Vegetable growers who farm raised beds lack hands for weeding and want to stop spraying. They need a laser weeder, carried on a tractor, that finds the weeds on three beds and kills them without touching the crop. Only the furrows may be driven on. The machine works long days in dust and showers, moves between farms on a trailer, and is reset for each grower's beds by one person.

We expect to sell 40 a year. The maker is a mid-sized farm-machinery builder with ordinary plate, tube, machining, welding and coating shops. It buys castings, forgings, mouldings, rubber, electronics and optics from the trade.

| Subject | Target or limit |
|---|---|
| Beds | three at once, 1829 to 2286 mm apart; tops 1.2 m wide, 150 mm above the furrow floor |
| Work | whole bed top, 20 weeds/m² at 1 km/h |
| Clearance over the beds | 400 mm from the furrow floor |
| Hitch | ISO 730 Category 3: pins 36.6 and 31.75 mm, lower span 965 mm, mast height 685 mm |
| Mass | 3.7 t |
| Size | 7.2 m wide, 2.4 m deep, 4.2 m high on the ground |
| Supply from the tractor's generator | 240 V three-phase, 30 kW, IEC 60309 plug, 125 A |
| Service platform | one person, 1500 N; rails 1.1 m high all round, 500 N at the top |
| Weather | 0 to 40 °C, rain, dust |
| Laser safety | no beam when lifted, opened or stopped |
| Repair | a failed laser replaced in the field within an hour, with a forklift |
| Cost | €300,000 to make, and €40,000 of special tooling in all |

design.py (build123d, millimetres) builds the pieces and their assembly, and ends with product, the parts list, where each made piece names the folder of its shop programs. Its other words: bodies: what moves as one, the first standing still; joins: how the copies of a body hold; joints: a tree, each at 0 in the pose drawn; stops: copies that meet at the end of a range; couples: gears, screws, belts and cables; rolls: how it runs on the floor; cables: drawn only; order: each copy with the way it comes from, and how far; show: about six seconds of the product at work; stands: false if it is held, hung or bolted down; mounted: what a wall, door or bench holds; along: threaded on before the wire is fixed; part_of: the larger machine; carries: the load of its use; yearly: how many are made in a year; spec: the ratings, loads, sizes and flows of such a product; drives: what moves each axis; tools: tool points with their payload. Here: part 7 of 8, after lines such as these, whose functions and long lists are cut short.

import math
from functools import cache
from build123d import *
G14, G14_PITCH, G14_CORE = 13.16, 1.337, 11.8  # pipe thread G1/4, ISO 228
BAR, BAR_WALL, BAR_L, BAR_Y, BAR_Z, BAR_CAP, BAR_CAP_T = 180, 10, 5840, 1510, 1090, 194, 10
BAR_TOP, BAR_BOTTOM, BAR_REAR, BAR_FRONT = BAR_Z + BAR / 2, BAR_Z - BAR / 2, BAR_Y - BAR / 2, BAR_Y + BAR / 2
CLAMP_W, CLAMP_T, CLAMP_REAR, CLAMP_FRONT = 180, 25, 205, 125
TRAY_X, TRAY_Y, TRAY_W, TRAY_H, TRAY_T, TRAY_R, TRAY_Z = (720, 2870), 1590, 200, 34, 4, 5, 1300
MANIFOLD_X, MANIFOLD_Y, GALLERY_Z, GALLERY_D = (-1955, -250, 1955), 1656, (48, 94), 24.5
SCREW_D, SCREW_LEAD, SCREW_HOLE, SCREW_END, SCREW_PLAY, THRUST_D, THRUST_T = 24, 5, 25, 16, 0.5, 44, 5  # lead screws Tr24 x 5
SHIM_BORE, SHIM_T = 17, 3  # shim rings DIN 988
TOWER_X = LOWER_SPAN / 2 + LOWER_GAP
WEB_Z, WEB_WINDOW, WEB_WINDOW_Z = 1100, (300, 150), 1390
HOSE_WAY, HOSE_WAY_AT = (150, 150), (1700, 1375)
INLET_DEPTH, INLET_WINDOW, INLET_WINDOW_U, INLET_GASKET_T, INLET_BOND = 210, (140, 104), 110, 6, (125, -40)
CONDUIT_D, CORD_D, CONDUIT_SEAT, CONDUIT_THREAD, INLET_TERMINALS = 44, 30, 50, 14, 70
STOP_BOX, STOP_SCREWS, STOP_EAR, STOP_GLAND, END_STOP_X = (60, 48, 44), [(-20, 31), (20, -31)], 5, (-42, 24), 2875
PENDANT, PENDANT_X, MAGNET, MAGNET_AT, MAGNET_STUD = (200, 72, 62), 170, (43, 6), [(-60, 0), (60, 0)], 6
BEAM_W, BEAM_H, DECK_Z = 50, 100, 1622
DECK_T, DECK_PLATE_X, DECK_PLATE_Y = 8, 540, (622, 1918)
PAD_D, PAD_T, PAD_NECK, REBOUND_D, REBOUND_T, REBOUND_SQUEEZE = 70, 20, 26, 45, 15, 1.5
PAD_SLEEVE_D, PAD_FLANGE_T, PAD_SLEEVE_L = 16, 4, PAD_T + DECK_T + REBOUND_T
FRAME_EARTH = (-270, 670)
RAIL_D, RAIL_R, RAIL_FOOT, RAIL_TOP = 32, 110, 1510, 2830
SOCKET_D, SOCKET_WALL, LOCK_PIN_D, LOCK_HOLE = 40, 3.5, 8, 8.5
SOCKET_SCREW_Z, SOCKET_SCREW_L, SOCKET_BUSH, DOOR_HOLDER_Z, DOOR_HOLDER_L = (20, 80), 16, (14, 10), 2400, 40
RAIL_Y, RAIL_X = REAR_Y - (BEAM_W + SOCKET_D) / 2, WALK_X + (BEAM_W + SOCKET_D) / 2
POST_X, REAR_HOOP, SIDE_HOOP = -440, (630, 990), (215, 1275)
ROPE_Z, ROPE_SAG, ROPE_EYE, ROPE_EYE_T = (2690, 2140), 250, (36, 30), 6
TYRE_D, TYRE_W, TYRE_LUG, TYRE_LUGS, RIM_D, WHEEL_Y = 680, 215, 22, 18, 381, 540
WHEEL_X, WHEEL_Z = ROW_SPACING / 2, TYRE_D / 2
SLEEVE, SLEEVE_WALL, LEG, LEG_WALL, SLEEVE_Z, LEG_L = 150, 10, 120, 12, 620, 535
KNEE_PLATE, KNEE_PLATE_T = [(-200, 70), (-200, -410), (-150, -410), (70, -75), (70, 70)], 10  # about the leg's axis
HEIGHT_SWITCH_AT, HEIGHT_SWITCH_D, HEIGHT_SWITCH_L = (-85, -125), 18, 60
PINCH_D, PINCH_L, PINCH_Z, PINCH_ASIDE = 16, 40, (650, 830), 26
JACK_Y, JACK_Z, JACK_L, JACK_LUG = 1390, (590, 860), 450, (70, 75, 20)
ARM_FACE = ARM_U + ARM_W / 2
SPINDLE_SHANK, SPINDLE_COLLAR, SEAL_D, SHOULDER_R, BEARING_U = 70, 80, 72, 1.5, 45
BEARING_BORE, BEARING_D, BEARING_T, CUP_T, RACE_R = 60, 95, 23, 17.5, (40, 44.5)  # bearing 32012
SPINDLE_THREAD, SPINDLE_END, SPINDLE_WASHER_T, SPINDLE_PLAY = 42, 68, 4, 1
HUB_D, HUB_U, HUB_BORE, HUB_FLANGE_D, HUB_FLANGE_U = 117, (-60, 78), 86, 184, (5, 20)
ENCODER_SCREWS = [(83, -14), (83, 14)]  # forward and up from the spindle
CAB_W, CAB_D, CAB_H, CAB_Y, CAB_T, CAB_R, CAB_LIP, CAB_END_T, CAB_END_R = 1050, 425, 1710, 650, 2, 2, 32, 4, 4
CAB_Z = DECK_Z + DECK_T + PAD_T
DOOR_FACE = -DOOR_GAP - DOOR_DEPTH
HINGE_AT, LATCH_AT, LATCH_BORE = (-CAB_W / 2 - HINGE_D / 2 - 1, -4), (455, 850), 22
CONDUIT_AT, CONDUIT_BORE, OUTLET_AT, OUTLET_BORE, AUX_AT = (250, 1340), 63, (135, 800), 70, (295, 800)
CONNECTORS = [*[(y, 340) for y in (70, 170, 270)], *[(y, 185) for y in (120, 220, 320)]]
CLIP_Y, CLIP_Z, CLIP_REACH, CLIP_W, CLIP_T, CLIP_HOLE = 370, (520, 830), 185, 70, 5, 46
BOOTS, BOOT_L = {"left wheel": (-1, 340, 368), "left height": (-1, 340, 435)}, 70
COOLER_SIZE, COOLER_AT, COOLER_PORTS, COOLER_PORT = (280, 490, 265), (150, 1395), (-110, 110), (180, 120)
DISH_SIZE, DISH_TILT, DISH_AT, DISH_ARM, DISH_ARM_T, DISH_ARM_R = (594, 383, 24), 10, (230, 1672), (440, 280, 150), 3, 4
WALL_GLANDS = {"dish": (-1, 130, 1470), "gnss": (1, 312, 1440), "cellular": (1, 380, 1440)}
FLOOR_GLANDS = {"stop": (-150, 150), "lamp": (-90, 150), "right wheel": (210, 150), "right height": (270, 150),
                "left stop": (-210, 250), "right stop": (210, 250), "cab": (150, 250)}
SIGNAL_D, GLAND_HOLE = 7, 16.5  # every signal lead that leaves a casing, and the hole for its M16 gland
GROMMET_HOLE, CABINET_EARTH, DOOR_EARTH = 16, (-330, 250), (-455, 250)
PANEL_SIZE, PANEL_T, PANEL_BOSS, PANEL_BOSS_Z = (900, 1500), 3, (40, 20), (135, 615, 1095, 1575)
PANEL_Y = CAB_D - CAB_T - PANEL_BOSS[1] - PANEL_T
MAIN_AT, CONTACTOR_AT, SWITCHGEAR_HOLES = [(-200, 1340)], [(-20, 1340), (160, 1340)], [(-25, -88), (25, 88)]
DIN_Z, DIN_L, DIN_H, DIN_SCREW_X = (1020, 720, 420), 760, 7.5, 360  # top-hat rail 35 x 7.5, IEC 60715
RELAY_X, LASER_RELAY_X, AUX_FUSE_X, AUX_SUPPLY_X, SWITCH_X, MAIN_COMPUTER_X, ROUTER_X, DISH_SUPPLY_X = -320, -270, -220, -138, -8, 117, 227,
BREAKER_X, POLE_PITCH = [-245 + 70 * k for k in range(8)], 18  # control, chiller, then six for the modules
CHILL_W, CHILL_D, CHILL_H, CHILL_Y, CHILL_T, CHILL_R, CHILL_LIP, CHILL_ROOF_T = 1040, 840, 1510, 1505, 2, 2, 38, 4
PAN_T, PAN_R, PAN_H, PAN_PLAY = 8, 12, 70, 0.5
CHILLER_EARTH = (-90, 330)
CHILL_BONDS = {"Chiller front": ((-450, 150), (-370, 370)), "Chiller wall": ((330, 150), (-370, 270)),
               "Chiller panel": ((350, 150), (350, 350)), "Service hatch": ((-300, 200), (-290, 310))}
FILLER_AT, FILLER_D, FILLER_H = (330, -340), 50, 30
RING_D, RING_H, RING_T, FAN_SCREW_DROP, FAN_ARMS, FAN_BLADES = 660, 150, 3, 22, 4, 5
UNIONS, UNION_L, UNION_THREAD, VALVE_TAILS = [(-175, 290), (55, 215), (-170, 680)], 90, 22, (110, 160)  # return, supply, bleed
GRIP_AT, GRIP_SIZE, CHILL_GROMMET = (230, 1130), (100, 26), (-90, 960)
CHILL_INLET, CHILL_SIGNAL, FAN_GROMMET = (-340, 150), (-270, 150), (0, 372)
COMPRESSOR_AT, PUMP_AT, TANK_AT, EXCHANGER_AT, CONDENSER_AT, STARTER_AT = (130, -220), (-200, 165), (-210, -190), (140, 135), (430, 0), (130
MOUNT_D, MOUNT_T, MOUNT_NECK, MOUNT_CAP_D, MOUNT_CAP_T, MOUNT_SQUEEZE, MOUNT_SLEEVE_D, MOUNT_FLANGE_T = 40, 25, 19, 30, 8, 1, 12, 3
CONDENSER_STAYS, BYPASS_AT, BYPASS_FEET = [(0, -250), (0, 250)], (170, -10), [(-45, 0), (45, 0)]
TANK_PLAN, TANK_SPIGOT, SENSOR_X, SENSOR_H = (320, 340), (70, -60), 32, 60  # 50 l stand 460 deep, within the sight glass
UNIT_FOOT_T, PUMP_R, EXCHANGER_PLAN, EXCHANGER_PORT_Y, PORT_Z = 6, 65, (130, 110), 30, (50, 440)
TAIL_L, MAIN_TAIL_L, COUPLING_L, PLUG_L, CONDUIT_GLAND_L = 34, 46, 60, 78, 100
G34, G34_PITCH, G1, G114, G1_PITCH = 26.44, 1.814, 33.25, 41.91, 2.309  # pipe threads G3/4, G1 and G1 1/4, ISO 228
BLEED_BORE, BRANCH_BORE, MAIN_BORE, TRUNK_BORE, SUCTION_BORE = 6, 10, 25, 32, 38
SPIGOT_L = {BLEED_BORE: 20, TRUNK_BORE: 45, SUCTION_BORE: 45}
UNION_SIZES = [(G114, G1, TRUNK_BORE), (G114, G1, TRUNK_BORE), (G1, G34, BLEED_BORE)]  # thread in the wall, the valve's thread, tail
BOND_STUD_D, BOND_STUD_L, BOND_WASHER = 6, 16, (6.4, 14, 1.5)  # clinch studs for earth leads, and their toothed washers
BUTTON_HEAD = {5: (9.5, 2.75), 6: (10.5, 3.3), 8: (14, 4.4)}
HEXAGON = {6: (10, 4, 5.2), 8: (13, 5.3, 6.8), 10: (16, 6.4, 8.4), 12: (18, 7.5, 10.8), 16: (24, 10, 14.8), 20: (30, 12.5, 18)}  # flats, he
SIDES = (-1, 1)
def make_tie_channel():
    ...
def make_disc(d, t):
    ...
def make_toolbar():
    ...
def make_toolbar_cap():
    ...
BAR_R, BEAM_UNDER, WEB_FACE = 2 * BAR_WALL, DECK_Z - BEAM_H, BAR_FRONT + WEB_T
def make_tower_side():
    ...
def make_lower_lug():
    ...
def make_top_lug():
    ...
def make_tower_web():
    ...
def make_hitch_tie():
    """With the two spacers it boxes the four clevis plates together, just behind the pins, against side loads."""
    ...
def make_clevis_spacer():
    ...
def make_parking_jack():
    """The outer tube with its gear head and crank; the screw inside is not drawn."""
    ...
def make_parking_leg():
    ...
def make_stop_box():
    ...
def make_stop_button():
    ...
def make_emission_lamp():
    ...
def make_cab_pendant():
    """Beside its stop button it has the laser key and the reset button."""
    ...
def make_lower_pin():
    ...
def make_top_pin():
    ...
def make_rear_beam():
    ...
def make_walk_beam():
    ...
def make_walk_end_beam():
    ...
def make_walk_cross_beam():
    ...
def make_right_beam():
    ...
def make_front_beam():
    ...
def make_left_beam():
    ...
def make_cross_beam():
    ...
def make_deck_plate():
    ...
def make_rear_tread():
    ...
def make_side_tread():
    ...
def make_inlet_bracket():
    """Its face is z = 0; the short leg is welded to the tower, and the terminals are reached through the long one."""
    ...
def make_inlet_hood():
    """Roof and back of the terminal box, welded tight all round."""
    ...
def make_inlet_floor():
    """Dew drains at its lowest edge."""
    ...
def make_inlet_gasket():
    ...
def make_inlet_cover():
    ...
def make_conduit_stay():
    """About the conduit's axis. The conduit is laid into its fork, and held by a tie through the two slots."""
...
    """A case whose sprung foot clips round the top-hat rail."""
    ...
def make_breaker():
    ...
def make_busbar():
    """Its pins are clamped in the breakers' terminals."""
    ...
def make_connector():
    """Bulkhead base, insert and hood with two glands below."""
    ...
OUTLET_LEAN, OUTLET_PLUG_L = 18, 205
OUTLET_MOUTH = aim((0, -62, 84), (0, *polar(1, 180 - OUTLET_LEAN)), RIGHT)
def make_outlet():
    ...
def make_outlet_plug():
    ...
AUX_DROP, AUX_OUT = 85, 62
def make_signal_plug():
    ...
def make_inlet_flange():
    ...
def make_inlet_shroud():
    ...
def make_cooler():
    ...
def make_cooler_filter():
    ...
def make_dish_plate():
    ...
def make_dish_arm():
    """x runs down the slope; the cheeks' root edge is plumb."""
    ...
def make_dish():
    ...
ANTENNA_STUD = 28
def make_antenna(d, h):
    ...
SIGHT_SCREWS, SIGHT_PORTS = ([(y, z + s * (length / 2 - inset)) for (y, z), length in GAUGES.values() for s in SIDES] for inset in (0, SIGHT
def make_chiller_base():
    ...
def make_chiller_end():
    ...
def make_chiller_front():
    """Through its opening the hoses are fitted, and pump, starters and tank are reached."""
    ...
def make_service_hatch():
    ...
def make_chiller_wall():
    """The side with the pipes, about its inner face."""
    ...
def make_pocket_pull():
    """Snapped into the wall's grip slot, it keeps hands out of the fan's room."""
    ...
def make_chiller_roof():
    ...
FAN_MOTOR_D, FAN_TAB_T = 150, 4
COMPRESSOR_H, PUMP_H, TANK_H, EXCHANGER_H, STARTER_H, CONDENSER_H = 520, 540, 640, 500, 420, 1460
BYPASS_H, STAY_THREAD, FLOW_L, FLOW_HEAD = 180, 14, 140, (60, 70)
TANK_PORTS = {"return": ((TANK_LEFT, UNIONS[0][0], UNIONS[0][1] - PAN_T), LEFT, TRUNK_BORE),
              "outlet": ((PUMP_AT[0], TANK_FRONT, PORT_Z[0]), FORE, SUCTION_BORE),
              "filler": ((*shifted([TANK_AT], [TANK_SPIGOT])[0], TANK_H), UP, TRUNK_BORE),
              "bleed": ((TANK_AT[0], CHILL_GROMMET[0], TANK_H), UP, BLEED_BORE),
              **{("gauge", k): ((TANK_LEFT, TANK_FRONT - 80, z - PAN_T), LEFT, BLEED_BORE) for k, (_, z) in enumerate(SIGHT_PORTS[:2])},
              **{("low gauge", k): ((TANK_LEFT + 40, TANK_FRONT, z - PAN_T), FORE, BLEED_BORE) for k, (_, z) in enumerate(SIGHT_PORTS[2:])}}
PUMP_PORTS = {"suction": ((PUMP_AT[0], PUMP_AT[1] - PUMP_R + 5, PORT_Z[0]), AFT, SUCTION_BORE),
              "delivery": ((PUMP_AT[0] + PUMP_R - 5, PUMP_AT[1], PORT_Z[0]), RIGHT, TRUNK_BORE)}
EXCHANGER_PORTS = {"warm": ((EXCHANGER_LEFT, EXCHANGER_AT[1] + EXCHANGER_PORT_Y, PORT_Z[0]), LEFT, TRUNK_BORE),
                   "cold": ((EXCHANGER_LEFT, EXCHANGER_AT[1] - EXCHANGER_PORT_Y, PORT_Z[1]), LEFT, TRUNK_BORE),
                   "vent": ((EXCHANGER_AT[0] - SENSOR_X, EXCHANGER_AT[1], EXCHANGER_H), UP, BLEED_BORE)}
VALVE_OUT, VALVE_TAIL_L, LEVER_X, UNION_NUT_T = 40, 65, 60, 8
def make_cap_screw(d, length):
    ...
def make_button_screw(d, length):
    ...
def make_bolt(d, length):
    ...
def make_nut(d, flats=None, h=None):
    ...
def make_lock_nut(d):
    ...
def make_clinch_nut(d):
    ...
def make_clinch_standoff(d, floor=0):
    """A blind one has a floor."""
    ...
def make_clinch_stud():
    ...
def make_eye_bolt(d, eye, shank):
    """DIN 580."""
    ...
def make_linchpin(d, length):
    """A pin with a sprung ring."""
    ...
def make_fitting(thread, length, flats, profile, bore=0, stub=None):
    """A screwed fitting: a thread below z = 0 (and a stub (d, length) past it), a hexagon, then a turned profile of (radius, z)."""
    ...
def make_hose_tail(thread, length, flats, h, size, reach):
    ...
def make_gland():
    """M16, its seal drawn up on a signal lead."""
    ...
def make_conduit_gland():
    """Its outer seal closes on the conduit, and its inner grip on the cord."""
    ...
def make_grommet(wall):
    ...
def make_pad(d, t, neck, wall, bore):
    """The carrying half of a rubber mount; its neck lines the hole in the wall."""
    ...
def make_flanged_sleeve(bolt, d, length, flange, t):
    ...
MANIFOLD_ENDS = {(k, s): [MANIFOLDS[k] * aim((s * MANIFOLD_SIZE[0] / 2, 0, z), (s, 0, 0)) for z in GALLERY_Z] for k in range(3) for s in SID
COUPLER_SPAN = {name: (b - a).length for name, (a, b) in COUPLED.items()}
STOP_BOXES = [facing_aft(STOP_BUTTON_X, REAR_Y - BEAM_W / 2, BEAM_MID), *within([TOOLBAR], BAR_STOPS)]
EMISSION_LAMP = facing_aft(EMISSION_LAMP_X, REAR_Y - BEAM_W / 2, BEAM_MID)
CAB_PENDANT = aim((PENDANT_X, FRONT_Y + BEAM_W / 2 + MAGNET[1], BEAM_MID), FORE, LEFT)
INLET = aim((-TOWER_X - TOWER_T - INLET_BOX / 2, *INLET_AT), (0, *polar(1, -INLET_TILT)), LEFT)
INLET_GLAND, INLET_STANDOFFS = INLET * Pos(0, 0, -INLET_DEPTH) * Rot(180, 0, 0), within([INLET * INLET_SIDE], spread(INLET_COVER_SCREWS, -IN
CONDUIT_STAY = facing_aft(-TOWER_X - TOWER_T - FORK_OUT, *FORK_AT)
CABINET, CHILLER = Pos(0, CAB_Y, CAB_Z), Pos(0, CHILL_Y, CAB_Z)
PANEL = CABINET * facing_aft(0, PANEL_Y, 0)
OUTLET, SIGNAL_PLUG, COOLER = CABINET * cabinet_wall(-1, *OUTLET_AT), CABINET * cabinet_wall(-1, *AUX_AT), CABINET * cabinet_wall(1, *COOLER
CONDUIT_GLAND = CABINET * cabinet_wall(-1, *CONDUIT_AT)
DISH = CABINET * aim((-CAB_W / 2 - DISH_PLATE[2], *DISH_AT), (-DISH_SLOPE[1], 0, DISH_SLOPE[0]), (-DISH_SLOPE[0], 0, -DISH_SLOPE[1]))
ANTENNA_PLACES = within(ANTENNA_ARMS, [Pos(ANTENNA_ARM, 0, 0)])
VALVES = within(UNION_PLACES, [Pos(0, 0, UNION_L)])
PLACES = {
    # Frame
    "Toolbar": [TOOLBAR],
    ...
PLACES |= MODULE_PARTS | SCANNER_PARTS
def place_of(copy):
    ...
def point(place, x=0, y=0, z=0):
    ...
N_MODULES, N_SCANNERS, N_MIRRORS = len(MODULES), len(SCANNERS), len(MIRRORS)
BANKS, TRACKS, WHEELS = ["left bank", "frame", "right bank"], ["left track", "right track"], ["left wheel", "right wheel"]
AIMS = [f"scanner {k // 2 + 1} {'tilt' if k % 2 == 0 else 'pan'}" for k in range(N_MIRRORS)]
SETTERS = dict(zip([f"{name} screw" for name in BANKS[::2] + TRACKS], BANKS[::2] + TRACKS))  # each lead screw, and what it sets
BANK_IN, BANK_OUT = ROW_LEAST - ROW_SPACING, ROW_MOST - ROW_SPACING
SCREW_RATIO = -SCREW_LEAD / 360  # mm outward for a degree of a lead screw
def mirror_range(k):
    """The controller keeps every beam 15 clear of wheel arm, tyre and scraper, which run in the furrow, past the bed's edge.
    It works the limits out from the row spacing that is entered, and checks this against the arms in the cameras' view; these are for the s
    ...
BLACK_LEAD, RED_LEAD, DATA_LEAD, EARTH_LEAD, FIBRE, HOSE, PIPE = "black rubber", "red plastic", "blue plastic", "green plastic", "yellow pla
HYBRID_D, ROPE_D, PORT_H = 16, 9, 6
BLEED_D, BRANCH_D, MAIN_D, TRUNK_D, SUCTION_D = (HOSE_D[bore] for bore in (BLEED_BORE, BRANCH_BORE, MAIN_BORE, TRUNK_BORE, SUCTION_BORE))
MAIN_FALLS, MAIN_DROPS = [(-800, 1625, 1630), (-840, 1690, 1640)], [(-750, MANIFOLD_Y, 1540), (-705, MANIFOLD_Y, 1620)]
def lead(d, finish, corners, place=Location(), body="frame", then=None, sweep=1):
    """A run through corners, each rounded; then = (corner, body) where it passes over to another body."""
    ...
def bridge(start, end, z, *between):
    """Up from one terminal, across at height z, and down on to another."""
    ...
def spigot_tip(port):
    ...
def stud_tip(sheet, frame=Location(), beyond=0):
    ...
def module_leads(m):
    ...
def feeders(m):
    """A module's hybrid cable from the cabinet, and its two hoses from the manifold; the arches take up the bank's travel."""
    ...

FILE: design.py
def machine_leads():
    runs, left = [], -CAB_W / 2
    for n, valve in enumerate(VALVES[:2]):
        outer, inner = (point(valve, x, VALVE_TAIL_L, VALVE_OUT) for x in VALVE_TAILS)
        tails = {end: point(MANIFOLD_ENDS[end][n], z=MAIN_TAIL_L) for end in MANIFOLD_ENDS}
        z = tails[0, 1][2]
        fall, drop = MAIN_FALLS[n], MAIN_DROPS[n]
        runs += [(MAIN_D, HOSE, [outer, (*outer[:2], outer[2] - 60), fall, (fall[0] - 60, MANIFOLD_Y, z), tails[0, 1]]),
                 (MAIN_D, HOSE, [inner, (*inner[:2], inner[2] - 60), drop, (drop[0], MANIFOLD_Y, z), tails[1, -1]]),
                 (MAIN_D, HOSE, [tails[1, 1], tails[2, -1]])]
    plug, (stay_x, stay_y, stay_z), clip = point(OUTLET * OUTLET_MOUTH, z=OUTLET_PLUG_L), point(CONDUIT_STAY), (left - CLIP_REACH, CAB_Y + CLIP_Y)
    first, last = ([point(gland, z=z) for z in (CONDUIT_SEAT, CONDUIT_GLAND_L, CONDUIT_GLAND_L + out)] for gland, out in [(INLET_GLAND, 115), (CONDUIT_GLAND, 190)])
    conduit = lead(CONDUIT_D, HOSE, [*first, (stay_x, stay_y + 130, stay_z), (stay_x, stay_y - 120, stay_z), (*clip, stay_z + 25), (*clip, 2650), *last[::-1]])
    breaker = point(PANEL, MAIN_AT[0][0], MAIN_AT[0][1] + SWITCHGEAR_H / 2, DEVICE_WIRE)
    boxed = lead(CORD_D, BLACK_LEAD, [point(INLET, z=-INLET_TERMINALS), first[0]])
    inside = lead(CORD_D, BLACK_LEAD, [last[0], *bridge((left + 125, *last[0][1:]), breaker, breaker[2] + 150)])
    supply = [conduit, inside | {"through": boxed["through"][:1] + conduit["through"] + inside["through"][1:]}]
    runs.append((9, EARTH_LEAD, [*[point(INLET, -25, -30, -z) for z in (INLET_TERMINALS, INLET_BOND[0])], stud_tip("Inlet bracket")]))
    controller = (STARTER_AT[0], CHILL_Y + STARTER_AT[1], CAB_Z + PAN_T + STARTER_H)
    for d, start, (y, z), u in [(14, [plug, point(OUTLET * OUTLET_MOUTH, z=OUTLET_PLUG_L + 60)], CHILL_INLET, -90),
                                (SIGNAL_D, [point(SIGNAL_PLUG, 0, -AUX_DROP, AUX_OUT), point(SIGNAL_PLUG, 0, -AUX_DROP - 200, AUX_OUT)], CHILL_SIGNAL, -50)]:
        y, z = CHILL_Y + y, CAB_Z + z
        runs.append((d, BLACK_LEAD, [*start, (left - 105, y - 40, z + 200), (left - 105, y, z), (left + 90, y, z),
                                     *bridge((left + 90, y, z), (controller[0] + u, *controller[1:]), CAB_Z + 800 + 2 * d)[1:]]))
    bleed, y, z = point(VALVES[2], VALVE_TAILS[1], -VALVE_TAIL_L, VALVE_OUT), CHILL_Y + CHILL_GROMMET[0], CAB_Z + CHILL_GROMMET[1]
    tank = point(CHILLER * Pos(0, 0, PAN_T), *spigot_tip(TANK_PORTS["bleed"]))
    runs.append((BLEED_D, HOSE, [bleed, (*bleed[:2], bleed[2] + 60), (bleed[0], y, z), (*tank[:2], z), tank]))
    ropes, x, span = [], POST_X + RAIL_D / 2 + ROPE_EYE[0] - ROPE_EYE[1] / 2, REAR_HOOP[0] - POST_X - RAIL_D - 2 * ROPE_EYE[0] + ROPE_EYE[1]
    for z in ROPE_Z:
        sag = [(x + span * k / 8, RAIL_Y - 40, z - ROPE_SAG * k * (8 - k) / 16) for k in range(9)]
        ropes.append(lead(ROPE_D, "#b02a30 fabric", [(x, RAIL_Y + 6, z), *sag, (x + span, RAIL_Y + 6, z)]))
    return [lead(*run) for run in runs] + supply + ropes


def chiller_leads():
    """In the chiller's frame, from the top of its base."""
    def top(at, h, x=0, y=0):
        return at[0] + x, at[1] + y, h

    base, wall = CHILLER * Pos(0, 0, PAN_T), -CHILL_W / 2
    tip = {name: spigot_tip(port) for name, port in (TANK_PORTS | PUMP_PORTS | EXCHANGER_PORTS).items()}
    back, _, bleed = ((wall + UNION_THREAD + SPIGOT_L[size], y, z - PAN_T) for (y, z), (*_, size) in zip(UNIONS, UNION_SIZES))
    (ex, ey), (cx, cy), (bx, by), coil = EXCHANGER_AT, COMPRESSOR_AT, BYPASS_AT, CONDENSER_AT[0] - 50
    (half, deep), shell_top, shell_side = (size / 2 for size in EXCHANGER_PLAN), MOUNT_T + COMPRESSOR_H, MOUNT_T + 300
    fan_z, filler = CHILL_H + RING_H + 17 - PAN_T, top(FILLER_AT, CHILL_H - PAN_T - 44)
    flow_tail, flow_head = (point(base.inverse() * place_of("Flow switch-1"), x, 0, z) for x, z in [(0, FLOW_L), FLOW_HEAD])
    runs = [(TRUNK_D, HOSE, [back, tip["return"]]),
            (SUCTION_D, HOSE, [tip["outlet"], tip["suction"]]),
            (TRUNK_D, HOSE, [tip["delivery"], tip["warm"]]),
            (TRUNK_D, HOSE, [tip["cold"], (tip["cold"][0] - 120, *tip["cold"][1:]), (flow_tail[0] + 220, *flow_tail[1:]), flow_tail]),
            (TRUNK_D, HOSE, [filler, (*FILLER_AT, 1150), (*tip["filler"][:2], 900), tip["filler"]]),
            (12, PIPE, [(cx, cy, 760), (cx + 130, cy, 760), (cx + 130, by, 600), (cx + 130, by, 110), (bx + 25, by, 110)]),
            (12, PIPE, [(bx, by + 25, 60), (bx, ey - deep, 60)]),
            (5, BLACK_LEAD, bridge(top(STARTER_AT, STARTER_H, 80, -30), top(BYPASS_AT, BYPASS_H), 580)),
            (5, BLACK_LEAD, bridge(top(STARTER_AT, STARTER_H, 60, -30), top(COMPRESSOR_AT, shell_top + SENSOR_H, SENSOR_X), 660)),
            (5, BLACK_LEAD, bridge(top(STARTER_AT, STARTER_H, 20, -30), top(EXCHANGER_AT, EXCHANGER_H + SENSOR_H, SENSOR_X), 620)),
            (5, BLACK_LEAD, [*bridge(top(STARTER_AT, STARTER_H, -70, 30), (flow_head[0], 300, flow_head[2]), 500), flow_head]),
            (BLEED_D, HOSE, [bleed, (ex - 120, *bleed[1:]), (*tip["vent"][:2], bleed[2]), tip["vent"]]),
            (16, PIPE, [top(COMPRESSOR_AT, shell_top), (cx, cy, CONDENSER_H - 25), (coil, cy, CONDENSER_H - 25)]),
            (12, PIPE, [(coil, ey, 45), (ex + half, ey, 45)]),
            (22, PIPE, [(ex + half, ey, PORT_Z[1]), (ex + 185, ey, PORT_Z[1]), (ex + 185, cy, shell_side), (cx + 115, cy, shell_side)]),
            (12, BLACK_LEAD, [*bridge(top(STARTER_AT, STARTER_H, 110), (cx + 25, cy + 210, shell_side), 620), (cx + 25, cy + 150, shell_side)]),
            (9, BLACK_LEAD, bridge(top(STARTER_AT, STARTER_H, -110, 30), top(PUMP_AT, PUMP_H), 620)),
            (5, BLACK_LEAD, bridge(top(STARTER_AT, STARTER_H, -10, 30), top(TANK_AT, TANK_H, -90, -60), 740)),
            (9, BLACK_LEAD, [top(STARTER_AT, STARTER_H, 40), top(STARTER_AT, 700, 40), (*FAN_GROMMET, 1200), (*FAN_GROMMET, fan_z), (0, FAN_MOTOR_D / 2, fan_z)]),
            (6, EARTH_LEAD, bridge(top(STARTER_AT, STARTER_H, -110, 50), top(CHILLER_EARTH, BUTTON_HEAD[6][1]), STARTER_H + 60))]
    for sheet, (_, screw) in CHILL_BONDS.items():  # each with a bight, so that its sheet can be stood aside
        runs.append((6, EARTH_LEAD, [stud_tip(sheet, base), *bridge(stud_tip(sheet, base, 30), top(screw, BUTTON_HEAD[6][1]), 400)]))
    for k, (y, z) in enumerate(SIGHT_PORTS):
        start, (u, v, w) = (wall + SPIGOT_L[BLEED_BORE], y, z - PAN_T), tip["gauge" if k < 2 else "low gauge", k % 2]
        runs.append((BLEED_D, HOSE, [start, *([(u - 45, y, w), (u - 45, v, w)] if k < 2 else [(u, y, w)]), (u, v, w)]))
    return [lead(d, finish, corners, base) for d, finish, corners in runs]

def cabinet_leads():
    """In the cabinet's frame."""
    wire_y, free_y, wall = PANEL_Y - DEVICE_WIRE, PANEL_Y - 215, CAB_W / 2

    def gear(at, end, x=0):
        return at[0] + x, wire_y, at[1] + end * SWITCHGEAR_H / 2

    def device(x, rail, end, y=0):
        return x, wire_y + y, DIN_Z[rail] + end * DEVICE_H / 2

    def beyond(spot, by):
        return spot[0], spot[1], spot[2] + by

    def across(start, out, end, into, y):
        """From one terminal to another, in front of the devices between them."""
        return [start, beyond(start, out), (start[0], y, start[2] + out), (end[0], y, end[2] + into), beyond(end, into), end]

    def through(spot, end):
        """Down past a wall gland, so that water drips off, then up into it and on to the top of a device."""
        side, y, z = spot
        drip = [(side * (wall + 115), y, z - 80), (side * (wall + 60), y, z - 80), (side * (wall + 60), y, z)]
        return [*drip, (side * (wall - 60), y, z), (side * (wall - 60), y, end[2] + 110), beyond(end, 110), end]

    def from_below(name, corners, end, body="frame", over=0):
        """Through corners in the machine's frame, under the deck to a floor gland or up to a boot in the wall, and on to a device."""
        outside, (x, y) = [(x, y - CAB_Y, z - CAB_Z) for x, y, z in corners], rises[name]
        way_in = [(x, y, 600)]
        if name in BOOTS:
            z, inside = BOOTS[name][2], x + 2 * BOOT_L + 10
            way_in = [(x, y, z), (inside, y, z), (inside, y, end[2] - 200)]
        return lead(SIGNAL_D, BLACK_LEAD, [*outside, (x, y, under - CAB_Z), *way_in, (end[0], free_y, end[2] - 60), beyond(end, -60), end],
                    CABINET, body, then=(over, "frame"))

    rises = FLOOR_GLANDS | {name: (side * (wall + BOOT_L + 30 + 15 * k), y) for k, (name, (side, y, _)) in enumerate(BOOTS.items())}
    main, (first, second), runs, under = MAIN_AT[0], CONTACTOR_AT, [], BEAM_UNDER - 25
    for k in (-1, 0, 1):
        runs += [(12, BLACK_LEAD, bridge(gear(main, -1, 35 * k), gear(first, -1, -35 * k), 1190 + 16 * k)),
                 (12, BLACK_LEAD, bridge(gear(first, 1, 35 * k), gear(second, 1, -35 * k), 1490 - 16 * k)),
                 (12, BLACK_LEAD, across(gear(second, -1, 35 * k), -60, device(BREAKER_X[4] + POLE_PITCH * k, 1, 1), 60, free_y))]
    earth = gear(main, 1, -40)
    fed = [RELAY_X + 12, LASER_RELAY_X + 12, SWITCH_X - 50, MAIN_COMPUTER_X - 30, ROUTER_X - 40]
    runs += [(10, EARTH_LEAD, bridge(earth, device(-285, 2, 1), earth[2] + 60, (-420, wire_y))[:3] + [(-420, wire_y, DIN_Z[2] + 120), device(-285, 2, 2.6), device(-285, 2, 1)]),
             (8, EARTH_LEAD, [device(-285, 2, -1), device(-285, 2, -2), (*CABINET_EARTH, 150), (*CABINET_EARTH, CAB_END_T + BUTTON_HEAD[6][1])]),
             (12, BLACK_LEAD, across(gear(main, -1, -18), -110, device(BREAKER_X[0], 1, 1), 60, free_y)),
             *[(12, BLACK_LEAD, [device(x, 1, -1), device(x, 2, 1)]) for x in BREAKER_X],
             *[(9, BLACK_LEAD, across(device(u, 2, 1), 50, device(x, 0, -1), -50, free_y + 60)) for u, x in [(-222, AUX_SUPPLY_X - 35), (268, DISH_SUPPLY_X + 15)]],
             (8, RED_LEAD, bridge(device(AUX_SUPPLY_X - 30, 0, 1, -30), device(AUX_FUSE_X, 0, 1, -30), DIN_Z[0] + 85)),
             *[(5, RED_LEAD, bridge(device(AUX_FUSE_X - 16 + 8 * k, 0, 1), device(x, 0, 1), DIN_Z[0] + 76 + 7 * k)) for k, x in enumerate(fed)],
             *[(5, DATA_LEAD, bridge(device(a, 0, -1, 20), device(b, 0, -1, 20), DIN_Z[0] - z)) for a, b, z in
               [(SWITCH_X + 60, MAIN_COMPUTER_X - 25, 80), (SWITCH_X + 48, ROUTER_X - 35, 95), (ROUTER_X + 40, DISH_SUPPLY_X - 10, 80)]],
             *[(5, RED_LEAD, across(device(RELAY_X - 12 + 10 * k, 0, 1), 45, gear(at, -1, 52), -35, free_y + 100)) for k, at in enumerate(CONTACTOR_AT)],
             *[(7, BLACK_LEAD, across(device(BREAKER_X[0] + 35 + 12 * k, 2, 1), 80, gear(at, -1, -52), -35, free_y - 25)) for k, at in enumerate(CONTACTOR_AT)],
             (5, RED_LEAD, bridge(device(RELAY_X, 0, 1, -30), device(LASER_RELAY_X, 0, 1, -30), DIN_Z[0] + 80)),
             (7, RED_LEAD, across(device(LASER_RELAY_X, 0, -1, 20), -40, device(-140, 2, 1), 50, free_y + 80))]
    for k, (y, z) in enumerate(CONNECTORS):
        strip, loop, uplink = device(BREAKER_X[k + 2], 2, -1), device(BREAKER_X[k + 2] + 20, 2, -1), device(SWITCH_X - 55 + 16 * k, 0, -1)
        runs += [(12, BLACK_LEAD, [strip, (*strip[:2], z - 38), (-wall + 110, y, z - 20), (-wall + 20, y, z - 20)]),
                 (6, RED_LEAD, [loop, (*loop[:2], z - 10), (-wall + 110, y, z), (-wall + 20, y, z)]),
                 (7, DATA_LEAD, [uplink, beyond(uplink, -45), (uplink[0], free_y + 40, uplink[2] - 45), (-wall + 80, y, z + 300), (-wall + 80, y, z + 20), (-wall + 20, y, z + 20)])]
    (y, z), (aux_y, aux_z), flow = OUTLET_AT, AUX_AT, device(LASER_RELAY_X - 12, 0, -1, 20)
    runs += [(12, BLACK_LEAD, [(35 - wall, y, z), (110 - wall, y, z), (110 - wall, y, DIN_Z[2] + 110), device(BREAKER_X[1] + 18, 2, 3.2), device(BREAKER_X[1] + 18, 2, 1)]),
             (SIGNAL_D, BLACK_LEAD, [(15 - wall, aux_y, aux_z), (110 - wall, aux_y, aux_z), beyond(flow, -80), flow])]
    cooler_y, cooler_z = COOLER_AT[0], COOLER_AT[1] + COOLER_PORTS[0]
    runs.append((8, BLACK_LEAD, [(wall + 60, cooler_y, cooler_z), (wall - 90, cooler_y, cooler_z), (wall - 90, cooler_y, DIN_Z[2] + 110), device(285, 2, 3.2), device(285, 2, 1)]))
    dish = [point(CABINET.inverse() * DISH, DISH_ARM[0] + 50, 0, z) for z in (0, -90)]
    runs.append((SIGNAL_D, BLACK_LEAD, [*dish, *through(WALL_GLANDS["dish"], device(DISH_SUPPLY_X, 0, 1, -20))]))
    for antenna, name, x in zip(ANTENNA_PLACES, ("gnss", "cellular"), (15, 40)):
        stud, way_in = [point(CABINET.inverse() * antenna, z=-ANTENNA_STUD - z) for z in (0, 50)], through(WALL_GLANDS[name], device(ROUTER_X + x, 0, 1))
        runs.append((SIGNAL_D, BLACK_LEAD, [*stud, (*way_in[0][:2], CAB_H - 20), *way_in]))
    stud, (door_x, door_z), door_y = (*CABINET_EARTH, CAB_END_T + BUTTON_HEAD[6][1]), DOOR_EARTH, DOOR_FACE + CAB_T + PANEL_BOSS[1] + HEXAGON[8][1]
    frame = (FRAME_EARTH[0], FRAME_EARTH[1] - CAB_Y, DECK_Z - CAB_Z - BUTTON_HEAD[6][1])
    runs.append((8, EARTH_LEAD, bridge((*CABINET_EARTH, CAB_END_T - 16), frame, frame[2] - 45)))
    field = [lead(5, EARTH_LEAD, [stud, (stud[0] - 40, stud[1], 60), (door_x, 250, door_z), (door_x, door_y + 40, door_z), (door_x, door_y, door_z)], CABINET, then=(3, "door"))]
    for name, box, relay in [("stop", STOP_BOXES[0], RELAY_X), ("lamp", EMISSION_LAMP, LASER_RELAY_X)]:
        x, y, z = point(box, 0, *STOP_GLAND)
        field.append(from_below(name, [(x, y, z), (x, y, under), (x, y + 300, under)], device(relay, 0, -1)))
    way_y, way_z = HOSE_WAY_AT[0] + 40, WEB_WINDOW_Z + 50  # through the tower's side and its web, above the hoses
    for side, hand, track, box, sensor in zip(SIDES, ("left", "right"), TRACKS, STOP_BOXES[1:], PLACES["Height switch"]):
        head_x, x, y = side * (WHEEL_X + ARM_FACE + 10), side * (WHEEL_X - CLAMP_W / 2 - 10), BAR_REAR - 20
        clear_y, foot = BAR_Y + KNEE_PLATE[1][1] - 40, point(sensor, z=HEIGHT_SWITCH_L)
        risers = [[(x - side * u, y, SLEEVE_Z), (x - side * u, y, under - 60), (x - side * u, 1100 + u, under),
                   (rises[f"{hand} {name}"][0], 1100 + u, under)] for u, name in [(0, "wheel"), (9, "height")]]
        wheel = [(head_x, WHEEL_Y + ENCODER_SCREWS[0][0] + 12, WHEEL_Z), (head_x, clear_y, WHEEL_Z), (head_x, clear_y, LEG_Z + 50)]
        gland, tray_y = point(box, 0, *STOP_GLAND), TRAY_Y + TRAY_W / 2 - 6
        stop = [gland, (*gland[:2], gland[2] - 40), (gland[0], tray_y, gland[2] - 40), (gland[0], tray_y, TRAY_Z - 20), (side * TRAY_X[0], tray_y, TRAY_Z - 20),
                (side * (TOWER_X + 70), way_y, way_z - 20), (side * 375, way_y, way_z - 20), (side * 375, WEB_FACE + 40, way_z), (side * 375, BAR_Y, way_z),
                (side * 330, 1250, under)]
        field += [from_below(f"{hand} wheel", wheel + risers[0], device(MAIN_COMPUTER_X + 15 + 12 * side, 0, -1), track, 4),
                  from_below(f"{hand} height", [foot, (*foot[:2], LEG_Z + 60), *risers[1]], device(LASER_RELAY_X + 12 * side, 0, -1), track, 3),
                  from_below(f"{hand} stop", stop, device(RELAY_X + 12 * side, 0, -1))]
    x, y, z = point(CAB_PENDANT, PENDANT[0] / 2 + 20, 0, PENDANT[2] / 2)
    cab = [(x, y, z), (x - 40, y, z), (x - 40, y + 40, z - 90), (x + 60, y + 40, z - 90), (x + 60, y, z - 450), (x + 180, y, z - 450),
           (x + 180, y, way_z), (x + 180, BAR_Y, way_z), (x + 140, 1250, under)]
    field.append(from_below("cab", cab, device(RELAY_X, 0, -1, 20)))
    return [lead(d, finish, corners, CABINET) for d, finish, corners in runs] + field


CABLES = [*machine_leads(), *chiller_leads(), *cabinet_leads(), *[run for m in range(N_MODULES) for run in feeders(m) + module_leads(m)]]


# ---------------------------------------------------------------- The machine at work

SHOTS = [(7, -8), (-6, 9), (-9, -5), (9, 6)]  # mirror angles of four weeds


def shoot(turn):
    """Each mirror goes to its next weed, within its own range."""
    return {name: min(max(SHOTS[(turn + k // 2) % len(SHOTS)][k % 2], mirror_range(k)[0]), mirror_range(k)[1]) for k, name in enumerate(AIMS)}


WIDEST = {name: round((BANK_OUT if slide in BANKS else BANK_OUT / 2) / SCREW_RATIO) for name, slide in SETTERS.items()}
SHOW = [
    {"move": WIDEST, "seconds": 1},
    {"move": dict.fromkeys(SETTERS, 0), "seconds": 0.8},
    {"light": True, "seconds": 0.2},
    *[{"move": {"roll": 350 * (turn + 1), "fan": 540 * (turn + 1), **shoot(turn)}, "seconds": 1, "steady": True} for turn in range(len(SHOTS))],
]

if __name__ == "__main__":
    assembly = Compound(children=[
        *[at * make_toolbar() for at in PLACES["Toolbar"]],  # Toolbar
        *[at * make_toolbar_cap() for at in PLACES["Toolbar cap"]],  # Toolbar cap
        *[at * make_tower_side() for at in PLACES["Tower side"]],  # Tower side
        *[at * make_lower_lug() for at in PLACES["Lower lug"]],  # Lower lug
        *[at * make_top_lug() for at in PLACES["Top lug"]],  # Top lug
        *[at * make_tower_web() for at in PLACES["Tower web"]],  # Tower web
        *[at * make_hitch_tie() for at in PLACES["Hitch tie"]],  # Hitch tie
        *[at * make_clevis_spacer() for at in PLACES["Clevis spacer"]],  # Clevis spacer
        *[at * make_parking_jack() for at in PLACES["Parking jack"]],  # Parking jack
        *[at * make_parking_leg() for at in PLACES["Parking leg"]],  # Parking leg
        *[at * make_screw_lug() for at in PLACES["Screw lug"]],  # Screw lug
        *[at * make_manifold_shelf() for at in PLACES["Manifold shelf"]],  # Manifold shelf
        *[at * make_rear_beam() for at in PLACES["Rear beam"]],  # Rear beam
        *[at * make_walk_beam() for at in PLACES["Walk beam"]],  # Walk beam
        *[at * make_walk_end_beam() for at in PLACES["Walk end beam"]],  # Walk end beam
        *[at * make_walk_cross_beam() for at in PLACES["Walk cross beam"]],  # Walk cross beam
        *[at * make_right_beam() for at in PLACES["Right beam"]],  # Right beam
        *[at * make_front_beam() for at in PLACES["Front beam"]],  # Front beam
        *[at * make_left_beam() for at in PLACES["Left beam"]],  # Left beam
        *[at * make_cross_beam() for at in PLACES["Cross beam"]],  # Cross beam
        *[at * make_deck_plate() for at in PLACES["Deck plate"]],  # Deck plate
        *[at * make_rail_socket() for at in PLACES["Rail socket"]],  # Rail socket
        *[at * make_inlet_bracket() for at in PLACES["Inlet bracket"]],  # Inlet bracket
        *[at * make_inlet_hood() for at in PLACES["Inlet hood"]],  # Inlet hood
        *[at * make_inlet_floor() for at in PLACES["Inlet floor"]],  # Inlet floor
        *[at * make_clinch_standoff(5) for at in PLACES["Inlet standoff"]],  # Inlet standoff
        *[at * make_inlet_gasket() for at in PLACES["Inlet gasket"]],  # Inlet gasket
        *[at * make_inlet_cover() for at in PLACES["Inlet cover"]],  # Inlet cover
        *[at * make_button_screw(5, 12) for at in PLACES["Inlet cover screw"]],  # Inlet cover screw
        *[at * make_conduit_gland() for at in PLACES["Inlet gland"]],  # Inlet gland
        *[at * make_nut(CONDUIT_BORE, 75, 8) for at in PLACES["Inlet gland nut"]],  # Inlet gland nut
        *[at * make_conduit_stay() for at in PLACES["Conduit stay"]],  # Conduit stay
        *[at * make_clinch_stud() for at in PLACES["Bond stud"]],  # Bond stud
        *[at * make_ring(*BOND_WASHER) for at in PLACES["Bond washer"]],  # Bond washer
        *[at * make_nut(BOND_STUD_D) for at in PLACES["Bond nut"]],  # Bond nut
        *[at * make_left_stand() for at in PLACES["Left stand"]],  # Left stand
        *[at * make_right_stand() for at in PLACES["Right stand"]],  # Right stand
        *[at * make_lower_pin() for at in PLACES["Lower pin"]],  # Lower pin
        *[at * make_top_pin() for at in PLACES["Top pin"]],  # Top pin
        *[at * make_linchpin(11, 50) for at in PLACES["Linchpin"]],  # Linchpin
        *[at * make_inlet_flange() for at in PLACES["Inlet flange"]],  # Inlet flange
        *[at * make_inlet_shroud() for at in PLACES["Inlet shroud"]],  # Inlet shroud
        *[at * make_cap_screw(6, 40) for at in PLACES["Inlet screw"]],  # Inlet screw
        *[at * make_stop_box() for at in PLACES["Stop box"]],  # Stop box
        *[at * make_stop_button() for at in PLACES["Stop button"]],  # Stop button
        *[at * make_emission_lamp() for at in PLACES["Emission lamp"]],  # Emission lamp
        *[at * make_cap_screw(5, 12) for at in PLACES["Stop box screw"]],  # Stop box screw
        *[at * make_cab_pendant() for at in PLACES["Cab pendant"]],  # Cab pendant
        *[at * make_stop_button() for at in PLACES["Cab stop button"]],  # Cab stop button
        *[at * make_fitting(4, MAGNET_STUD, 0, ((MAGNET[0] / 2, MAGNET[1]),)) for at in PLACES["Pendant magnet"]],  # Pendant magnet
        *[at * make_rear_tread() for at in PLACES["Rear tread"]],  # Rear tread
        *[at * make_side_tread() for at in PLACES["Side tread"]],  # Side tread
        *[at * make_button_screw(6, 12) for at in PLACES["Tread screw"]],  # Tread screw
        *[at * make_button_screw(6, 10) for at in PLACES["Frame earth screw"]],  # Frame earth screw
        *[at * make_rope_post() for at in PLACES["Rope post"]],  # Rope post
        *[at * make_fitting(8, 10, 0, ((8, 0.5), (8, 24), (15, 26), (15, DOOR_HOLDER_L))) for at in PLACES["Door holder"]],  # Door holder
        *[at * make_rear_hoop() for at in PLACES["Rear hoop"]],  # Rear hoop
        *[at * make_side_hoop() for at in PLACES["Side hoop"]],  # Side hoop
        *[at * make_rear_rung() for at in PLACES["Rear rung"]],  # Rear rung
        *[at * make_side_rung() for at in PLACES["Side rung"]],  # Side rung
        *[at * make_rope_eye() for at in PLACES["Rope eye"]],  # Rope eye
        *[at * make_coupler_half(COUPLER_SPAN["Left coupler"]) for at in PLACES["Left coupler"]],  # Left coupler
        *[at * make_coupler_half(COUPLER_SPAN["Right coupler"]) for at in PLACES["Right coupler"]],  # Right coupler
        *[at * make_coupler_half(COUPLER_SPAN["Front coupler"]) for at in PLACES["Front coupler"]],  # Front coupler
        *[at * make_bolt(8, 35) for at in PLACES["Coupler bolt"]],  # Coupler bolt
        *[at * make_lock_nut(8) for at in PLACES["Coupler nut"]],  # Coupler nut
        *[at * make_linchpin(LOCK_PIN_D, 52) for at in PLACES["Rail pin"]],  # Rail pin
        *[at * make_ring(8, *SOCKET_BUSH) for at in PLACES["Socket bush"]],  # Socket bush
        *[at * make_bolt(8, SOCKET_SCREW_L) for at in PLACES["Socket screw"]],  # Socket screw
        *[at * make_left_tray() for at in PLACES["Left tray"]],  # Left tray
        *[at * make_right_tray() for at in PLACES["Right tray"]],  # Right tray
        *[at * make_button_screw(8, 16) for at in PLACES["Tray screw"]],  # Tray screw
        *[at * make_manifold() for at in PLACES["Manifold"]],  # Manifold
        *[at * make_cap_screw(8, 20) for at in PLACES["Manifold screw"]],  # Manifold screw
        *[at * make_hose_tail(G14, 10, 17, 8, BRANCH_BORE, TAIL_L) for at in PLACES["Branch tail"]],  # Branch tail
        *[at * make_hose_tail(G34, 14, 32, 10, MAIN_BORE, MAIN_TAIL_L) for at in PLACES["Main tail"]],  # Main tail
        *[at * make_fitting(G34, 14, 32, ((13, 8),)) for at in PLACES["Gallery plug"]],  # Gallery plug
        *[at * make_carrier_beam() for at in PLACES["Carrier beam"]],  # Carrier beam
        *[at * make_hanger() for at in PLACES["Hanger"]],  # Hanger
        *[at * make_bank_clamp() for at in PLACES["Upper bank clamp"]],  # Upper bank clamp
        *[at * make_bank_clamp() for at in PLACES["Lower bank clamp"]],  # Lower bank clamp
        *[at * make_bolt(16, 260) for at in PLACES["Clamp bolt"]],  # Clamp bolt
        *[at * make_lock_nut(16) for at in PLACES["Clamp nut"]],  # Clamp nut
        *[at * make_tie_channel() for at in PLACES["Tie channel"]],  # Tie channel
        *[at * make_lead_screw(BANK_SCREW_L) for at in PLACES["Bank screw"]],  # Bank screw
        *[at * make_lead_screw(TRACK_SCREW_L) for at in PLACES["Track screw"]],  # Track screw
        *[at * make_screw_nut() for at in PLACES["Bank nut"]],  # Bank nut
        *[at * make_screw_nut() for at in PLACES["Track nut"]],  # Track nut
        *[at * make_ring(SHIM_BORE, SCREW_D, SHIM_T) for at in PLACES["Thrust shim"]],  # Thrust shim
        *[at * make_ring(SCREW_END + 0.5, THRUST_D, THRUST_T) for at in PLACES["Thrust washer"]],  # Thrust washer
        *[at * make_lock_nut(SCREW_END) for at in PLACES["Thrust nut"]],  # Thrust nut
        *[at * make_leg_clamp() for at in PLACES["Leg clamp"]],  # Leg clamp
        *[at * make_leg_sleeve() for at in PLACES["Leg sleeve"]],  # Leg sleeve
        *[at * make_bolt(PINCH_D, PINCH_L) for at in PLACES["Pinch screw"]],  # Pinch screw
        *[at * make_nut(PINCH_D, h=8) for at in PLACES["Pinch nut"]],  # Pinch nut
        *[at * make_leg() for at in PLACES["Leg"]],  # Leg
        *[at * make_pin_flag() for at in PLACES["Pin flag"]],  # Pin flag
        *[at * make_height_pin() for at in PLACES["Height pin"]],  # Height pin
        *[at * make_bolt(8, 16) for at in PLACES["Flag bolt"]],  # Flag bolt
        *[at * make_jack_lug() for at in PLACES["Jack lug"]],  # Jack lug
        *[at * make_disc(20, JACK_L) for at in PLACES["Jack screw"]],  # Jack screw
        *[at * make_nut(20) for at in PLACES["Jack nut"]],  # Jack nut
        *[at * make_knee() for at in PLACES["Knee"]],  # Knee
        *[at * make_knee_cap() for at in PLACES["Knee cap"]],  # Knee cap
        *[at * make_knee_plate() for at in PLACES["Knee plate"]],  # Knee plate
        *[at * make_fitting(HEIGHT_SWITCH_D, KNEE_PLATE_T, 24, ((9, 4), (9, HEIGHT_SWITCH_L))) for at in PLACES["Height switch"]],  # Height switch
        *[at * make_wheel_arm() for at in PLACES["Wheel arm"]],  # Wheel arm
        *[at * make_arm_bush() for at in PLACES["Arm bush"]],  # Arm bush
        *[at * make_arm_cap() for at in PLACES["Arm cap"]],  # Arm cap
        *[at * make_spindle() for at in PLACES["Spindle"]],  # Spindle
        *[at * make_hub() for at in PLACES["Hub"]],  # Hub
        *[at * make_bearing_cone() for at in PLACES["Bearing cone"]],  # Bearing cone
        *[at * make_bearing_cup() for at in PLACES["Bearing cup"]],  # Bearing cup
        *[at * make_ring(SEAL_D, BEARING_D, 10) for at in PLACES["Hub seal"]],  # Hub seal
        *[at * make_ring(HUB_D + 0.06, HUB_D + 16, 10) for at in PLACES["Encoder ring"]],  # Encoder ring
        *[at * make_encoder_head() for at in PLACES["Encoder head"]],  # Encoder head
        *[at * make_cap_screw(5, 12) for at in PLACES["Encoder screw"]],  # Encoder screw
        *[at * make_ring(SPINDLE_THREAD + 0.5, SEAL_D, SPINDLE_WASHER_T) for at in PLACES["Spindle washer"]],  # Spindle washer
        *[at * make_nut(SPINDLE_THREAD, 60, 15) for at in PLACES["Spindle nut"]],  # Spindle nut
        *[at * make_hub_cap() for at in PLACES["Hub cap"]],  # Hub cap
        *[at * make_cap_screw(5, 12) for at in PLACES["Hub cap screw"]],  # Hub cap screw
        *[at * make_rim() for at in PLACES["Rim"]],  # Rim
        *[at * make_tyre() for at in PLACES["Tyre"]],  # Tyre
        *[at * make_bolt(12, 20) for at in PLACES["Wheel bolt"]],  # Wheel bolt
        *[at * make_scraper_frame() for at in PLACES["Scraper frame"]],  # Scraper frame
        *[at * make_scraper_blade() for at in PLACES["Scraper blade"]],  # Scraper blade
        *[at * make_bolt(10, 90) for at in PLACES["Scraper bolt"]],  # Scraper bolt
        *[at * make_pad(PAD_D, PAD_T, PAD_NECK, DECK_T, PAD_SLEEVE_D) for at in PLACES["Pad"]],  # Pad
        *[at * make_ring(PAD_SLEEVE_D, REBOUND_D, REBOUND_T + REBOUND_SQUEEZE) for at in PLACES["Rebound pad"]],  # Rebound pad
        *[at * make_flanged_sleeve(10, PAD_SLEEVE_D, PAD_SLEEVE_L, REBOUND_D, PAD_FLANGE_T) for at in PLACES["Pad sleeve"]],  # Pad sleeve
        *[at * make_nut(10, 17, 8) for at in PLACES["Weld nut"]],  # Weld nut
        *[at * make_bolt(10, 70) for at in PLACES["Deck bolt"]],  # Deck bolt
        *[at * make_cabinet_shell() for at in PLACES["Cabinet shell"]],  # Cabinet shell
        *[at * make_cabinet_floor() for at in PLACES["Cabinet floor"]],  # Cabinet floor
        *[at * make_floor_bar() for at in PLACES["Floor bar"]],  # Floor bar
        *[at * make_conduit_clip() for at in PLACES["Conduit clip"]],  # Conduit clip
        *[at * make_cabinet_roof() for at in PLACES["Cabinet roof"]],  # Cabinet roof
        *[at * make_eye_strap() for at in PLACES["Eye strap"]],  # Eye strap
        *[at * make_eye_bolt(16, 63, 27) for at in PLACES["Cabinet eye"]],  # Cabinet eye
        *[at * make_nut(16) for at in PLACES["Cabinet eye nut"]],  # Cabinet eye nut
        *[at * make_door() for at in PLACES["Door"]],  # Door
        *[at * make_door_stile() for at in PLACES["Door stile"]],  # Door stile
        *[at * make_door_rail() for at in PLACES["Door rail"]],  # Door rail
        *[at * make_door_seal() for at in PLACES["Door seal"]],  # Door seal
        *[at * make_hinge_pin_half() for at in PLACES["Hinge pin half"]],  # Hinge pin half
        *[at * make_hinge_eye_half() for at in PLACES["Hinge eye half"]],  # Hinge eye half
        *[at * make_lift_stop() for at in PLACES["Lift stop"]],  # Lift stop
        *[at * make_cap_screw(5, 20) for at in PLACES["Lift stop screw"]],  # Lift stop screw
        *[at * make_latch_housing() for at in PLACES["Latch housing"]],  # Latch housing
        *[at * make_latch_handle() for at in PLACES["Latch handle"]],  # Latch handle
        *[at * make_edge_latch_housing() for at in PLACES["Edge latch housing"]],  # Edge latch housing
        *[at * make_edge_latch_insert() for at in PLACES["Edge latch insert"]],  # Edge latch insert
        *[at * make_nut(LATCH_BORE, 27, 5) for at in PLACES["Latch nut"]],  # Latch nut
        *[at * make_latch_cam() for at in PLACES["Latch cam"]],  # Latch cam
        *[at * make_side_keeper() for at in PLACES["Side keeper"]],  # Side keeper

        *[at * make_top_keeper() for at in PLACES["Top keeper"]],  # Top keeper
        *[at * make_bottom_keeper() for at in PLACES["Bottom keeper"]],  # Bottom keeper
        *[at * make_button_screw(6, 12) for at in PLACES["Cam screw"]],  # Cam screw
        *[at * make_panel_boss() for at in PLACES["Door boss"]],  # Door boss
        *[at * make_bolt(8, 16) for at in PLACES["Door earth bolt"]],  # Door earth bolt
        *[at * make_panel_boss() for at in PLACES["Panel boss"]],  # Panel boss
        *[at * make_mounting_panel() for at in PLACES["Mounting panel"]],  # Mounting panel
        *[at * make_bolt(8, 12) for at in PLACES["Panel bolt"]],  # Panel bolt
        *[at * make_main_breaker() for at in PLACES["Main breaker"]],  # Main breaker
        *[at * make_contactor() for at in PLACES["Contactor"]],  # Contactor
        *[at * make_din_rail() for at in PLACES["Din rail"]],  # Din rail
        *[at * make_button_screw(5, 10) for at in PLACES["Switchgear screw"]],  # Switchgear screw
        *[at * make_clinch_nut(5) for at in PLACES["Switchgear nut"]],  # Switchgear nut
        *[at * make_rail_device(45, 115) for at in PLACES["Safety relay"]],  # Safety relay
        *[at * make_rail_device(45, 100) for at in PLACES["Control fuses"]],  # Control fuses
        *[at * make_rail_device(110, 130) for at in PLACES["Control supply"]],  # Control supply
        *[at * make_rail_device(140, 120) for at in PLACES["Network switch"]],  # Network switch
        *[at * make_rail_device(100, 130) for at in PLACES["Main computer"]],  # Main computer
        *[at * make_rail_device(110, 110) for at in PLACES["Router"]],  # Router
        *[at * make_rail_device(60, 120) for at in PLACES["Dish supply"]],  # Dish supply
        *[at * make_breaker() for at in PLACES["Chiller breaker"]],  # Chiller breaker
        *[at * make_breaker() for at in PLACES["Branch breaker"]],  # Branch breaker
        *[at * make_busbar() for at in PLACES["Busbar"]],  # Busbar
        *[at * make_rail_device(600, 70) for at in PLACES["Terminal strip"]],  # Terminal strip
        *[at * make_connector() for at in PLACES["Connector"]],  # Connector
        *[at * make_cap_screw(4, 10) for at in PLACES["Connector screw"]],  # Connector screw
        *[at * make_clinch_nut(4) for at in PLACES["Connector nut"]],  # Connector nut
        *[at * make_signal_plug() for at in PLACES["Signal plug"]],  # Signal plug
        *[at * make_outlet() for at in PLACES["Outlet"]],  # Outlet
        *[at * make_ring(84, 102, 48) for at in PLACES["Outlet ring"]],  # Outlet ring
        *[at * make_outlet_plug() for at in PLACES["Outlet plug"]],  # Outlet plug
        *[at * make_cap_screw(5, 16) for at in PLACES["Outlet screw"]],  # Outlet screw
        *[at * make_clinch_nut(5) for at in PLACES["Shell nut"]],  # Shell nut
        *[at * make_button_screw(6, 16) for at in PLACES["Earth screw"]],  # Earth screw
        *[at * make_clinch_nut(6) for at in PLACES["Earth nut"]],  # Earth nut
        *[at * make_conduit_gland() for at in PLACES["Conduit gland"]],  # Conduit gland
        *[at * make_nut(CONDUIT_BORE, 75, 8) for at in PLACES["Conduit nut"]],  # Conduit nut
        *[at * make_grommet(CAB_T) for at in PLACES["Wall grommet"]],  # Wall grommet
        *[at * make_gland() for at in PLACES["Wall gland"]],  # Wall gland
        *[at * make_nut(16, 22, 5) for at in PLACES["Wall gland nut"]],  # Wall gland nut
        *[at * make_fitting(16, 8, 20, ((9, 5), (9, 18), (4.5, BOOT_L)), SIGNAL_D) for at in PLACES["Cable boot"]],  # Cable boot
        *[at * make_nut(16, 22, 5) for at in PLACES["Cable boot nut"]],  # Cable boot nut
        *[at * make_gland() for at in PLACES["Floor gland"]],  # Floor gland
        *[at * make_cooler() for at in PLACES["Cooler"]],  # Cooler
        *[at * make_cooler_filter() for at in PLACES["Cooler filter"]],  # Cooler filter
        *[at * make_button_screw(6, 12) for at in PLACES["Cooler screw"]],  # Cooler screw
        *[at * make_dish_plate() for at in PLACES["Dish plate"]],  # Dish plate
        *[at * make_button_screw(5, 10) for at in PLACES["Dish plate screw"]],  # Dish plate screw
        *[at * make_dish_arm() for at in PLACES["Dish arm"]],  # Dish arm
        *[at * make_dish() for at in PLACES["Dish"]],  # Dish
        *[at * make_button_screw(6, 12) for at in PLACES["Dish screw"]],  # Dish screw
        *[at * make_rail_socket() for at in PLACES["Mast socket"]],  # Mast socket
        *[at * make_mast() for at in PLACES["Mast"]],  # Mast
        *[at * make_antenna_arm() for at in PLACES["Antenna arm"]],  # Antenna arm
        *[at * make_mast_clamp() for at in PLACES["Mast clamp"]],  # Mast clamp
        *[at * make_antenna(206, 56) for at in PLACES["GNSS antenna"]],  # GNSS antenna
        *[at * make_antenna(96, 64) for at in PLACES["Cellular antenna"]],  # Cellular antenna
        *[at * make_nut(16) for at in PLACES["Antenna nut"]],  # Antenna nut
        *[at * make_chiller_base() for at in PLACES["Chiller base"]],  # Chiller base
        *[at * make_chiller_end() for at in PLACES["Chiller end"]],  # Chiller end
        *[at * make_chiller_front() for at in PLACES["Chiller front"]],  # Chiller front
        *[at * make_service_hatch() for at in PLACES["Service hatch"]],  # Service hatch
        *[at * make_button_screw(5, 10) for at in PLACES["Hatch screw"]],  # Hatch screw
        *[at * make_clinch_nut(5) for at in PLACES["Hatch nut"]],  # Hatch nut
        *[at * make_fitting(FILLER_D, 14, 60, ((26, 8), (26, FILLER_H)), 25, (32, 30)) for at in PLACES["Filler neck"]],  # Filler neck
        *[at * make_disc(62, 16) for at in PLACES["Filler cap"]],  # Filler cap
        *[at * make_nut(FILLER_D, 60, 8) for at in PLACES["Filler nut"]],  # Filler nut
        *[at * make_chiller_wall() for at in PLACES["Chiller wall"]],  # Chiller wall
        *[at * make_pocket_pull() for at in PLACES["Pocket pull"]],  # Pocket pull
        *[at * make_chiller_roof() for at in PLACES["Chiller roof"]],  # Chiller roof
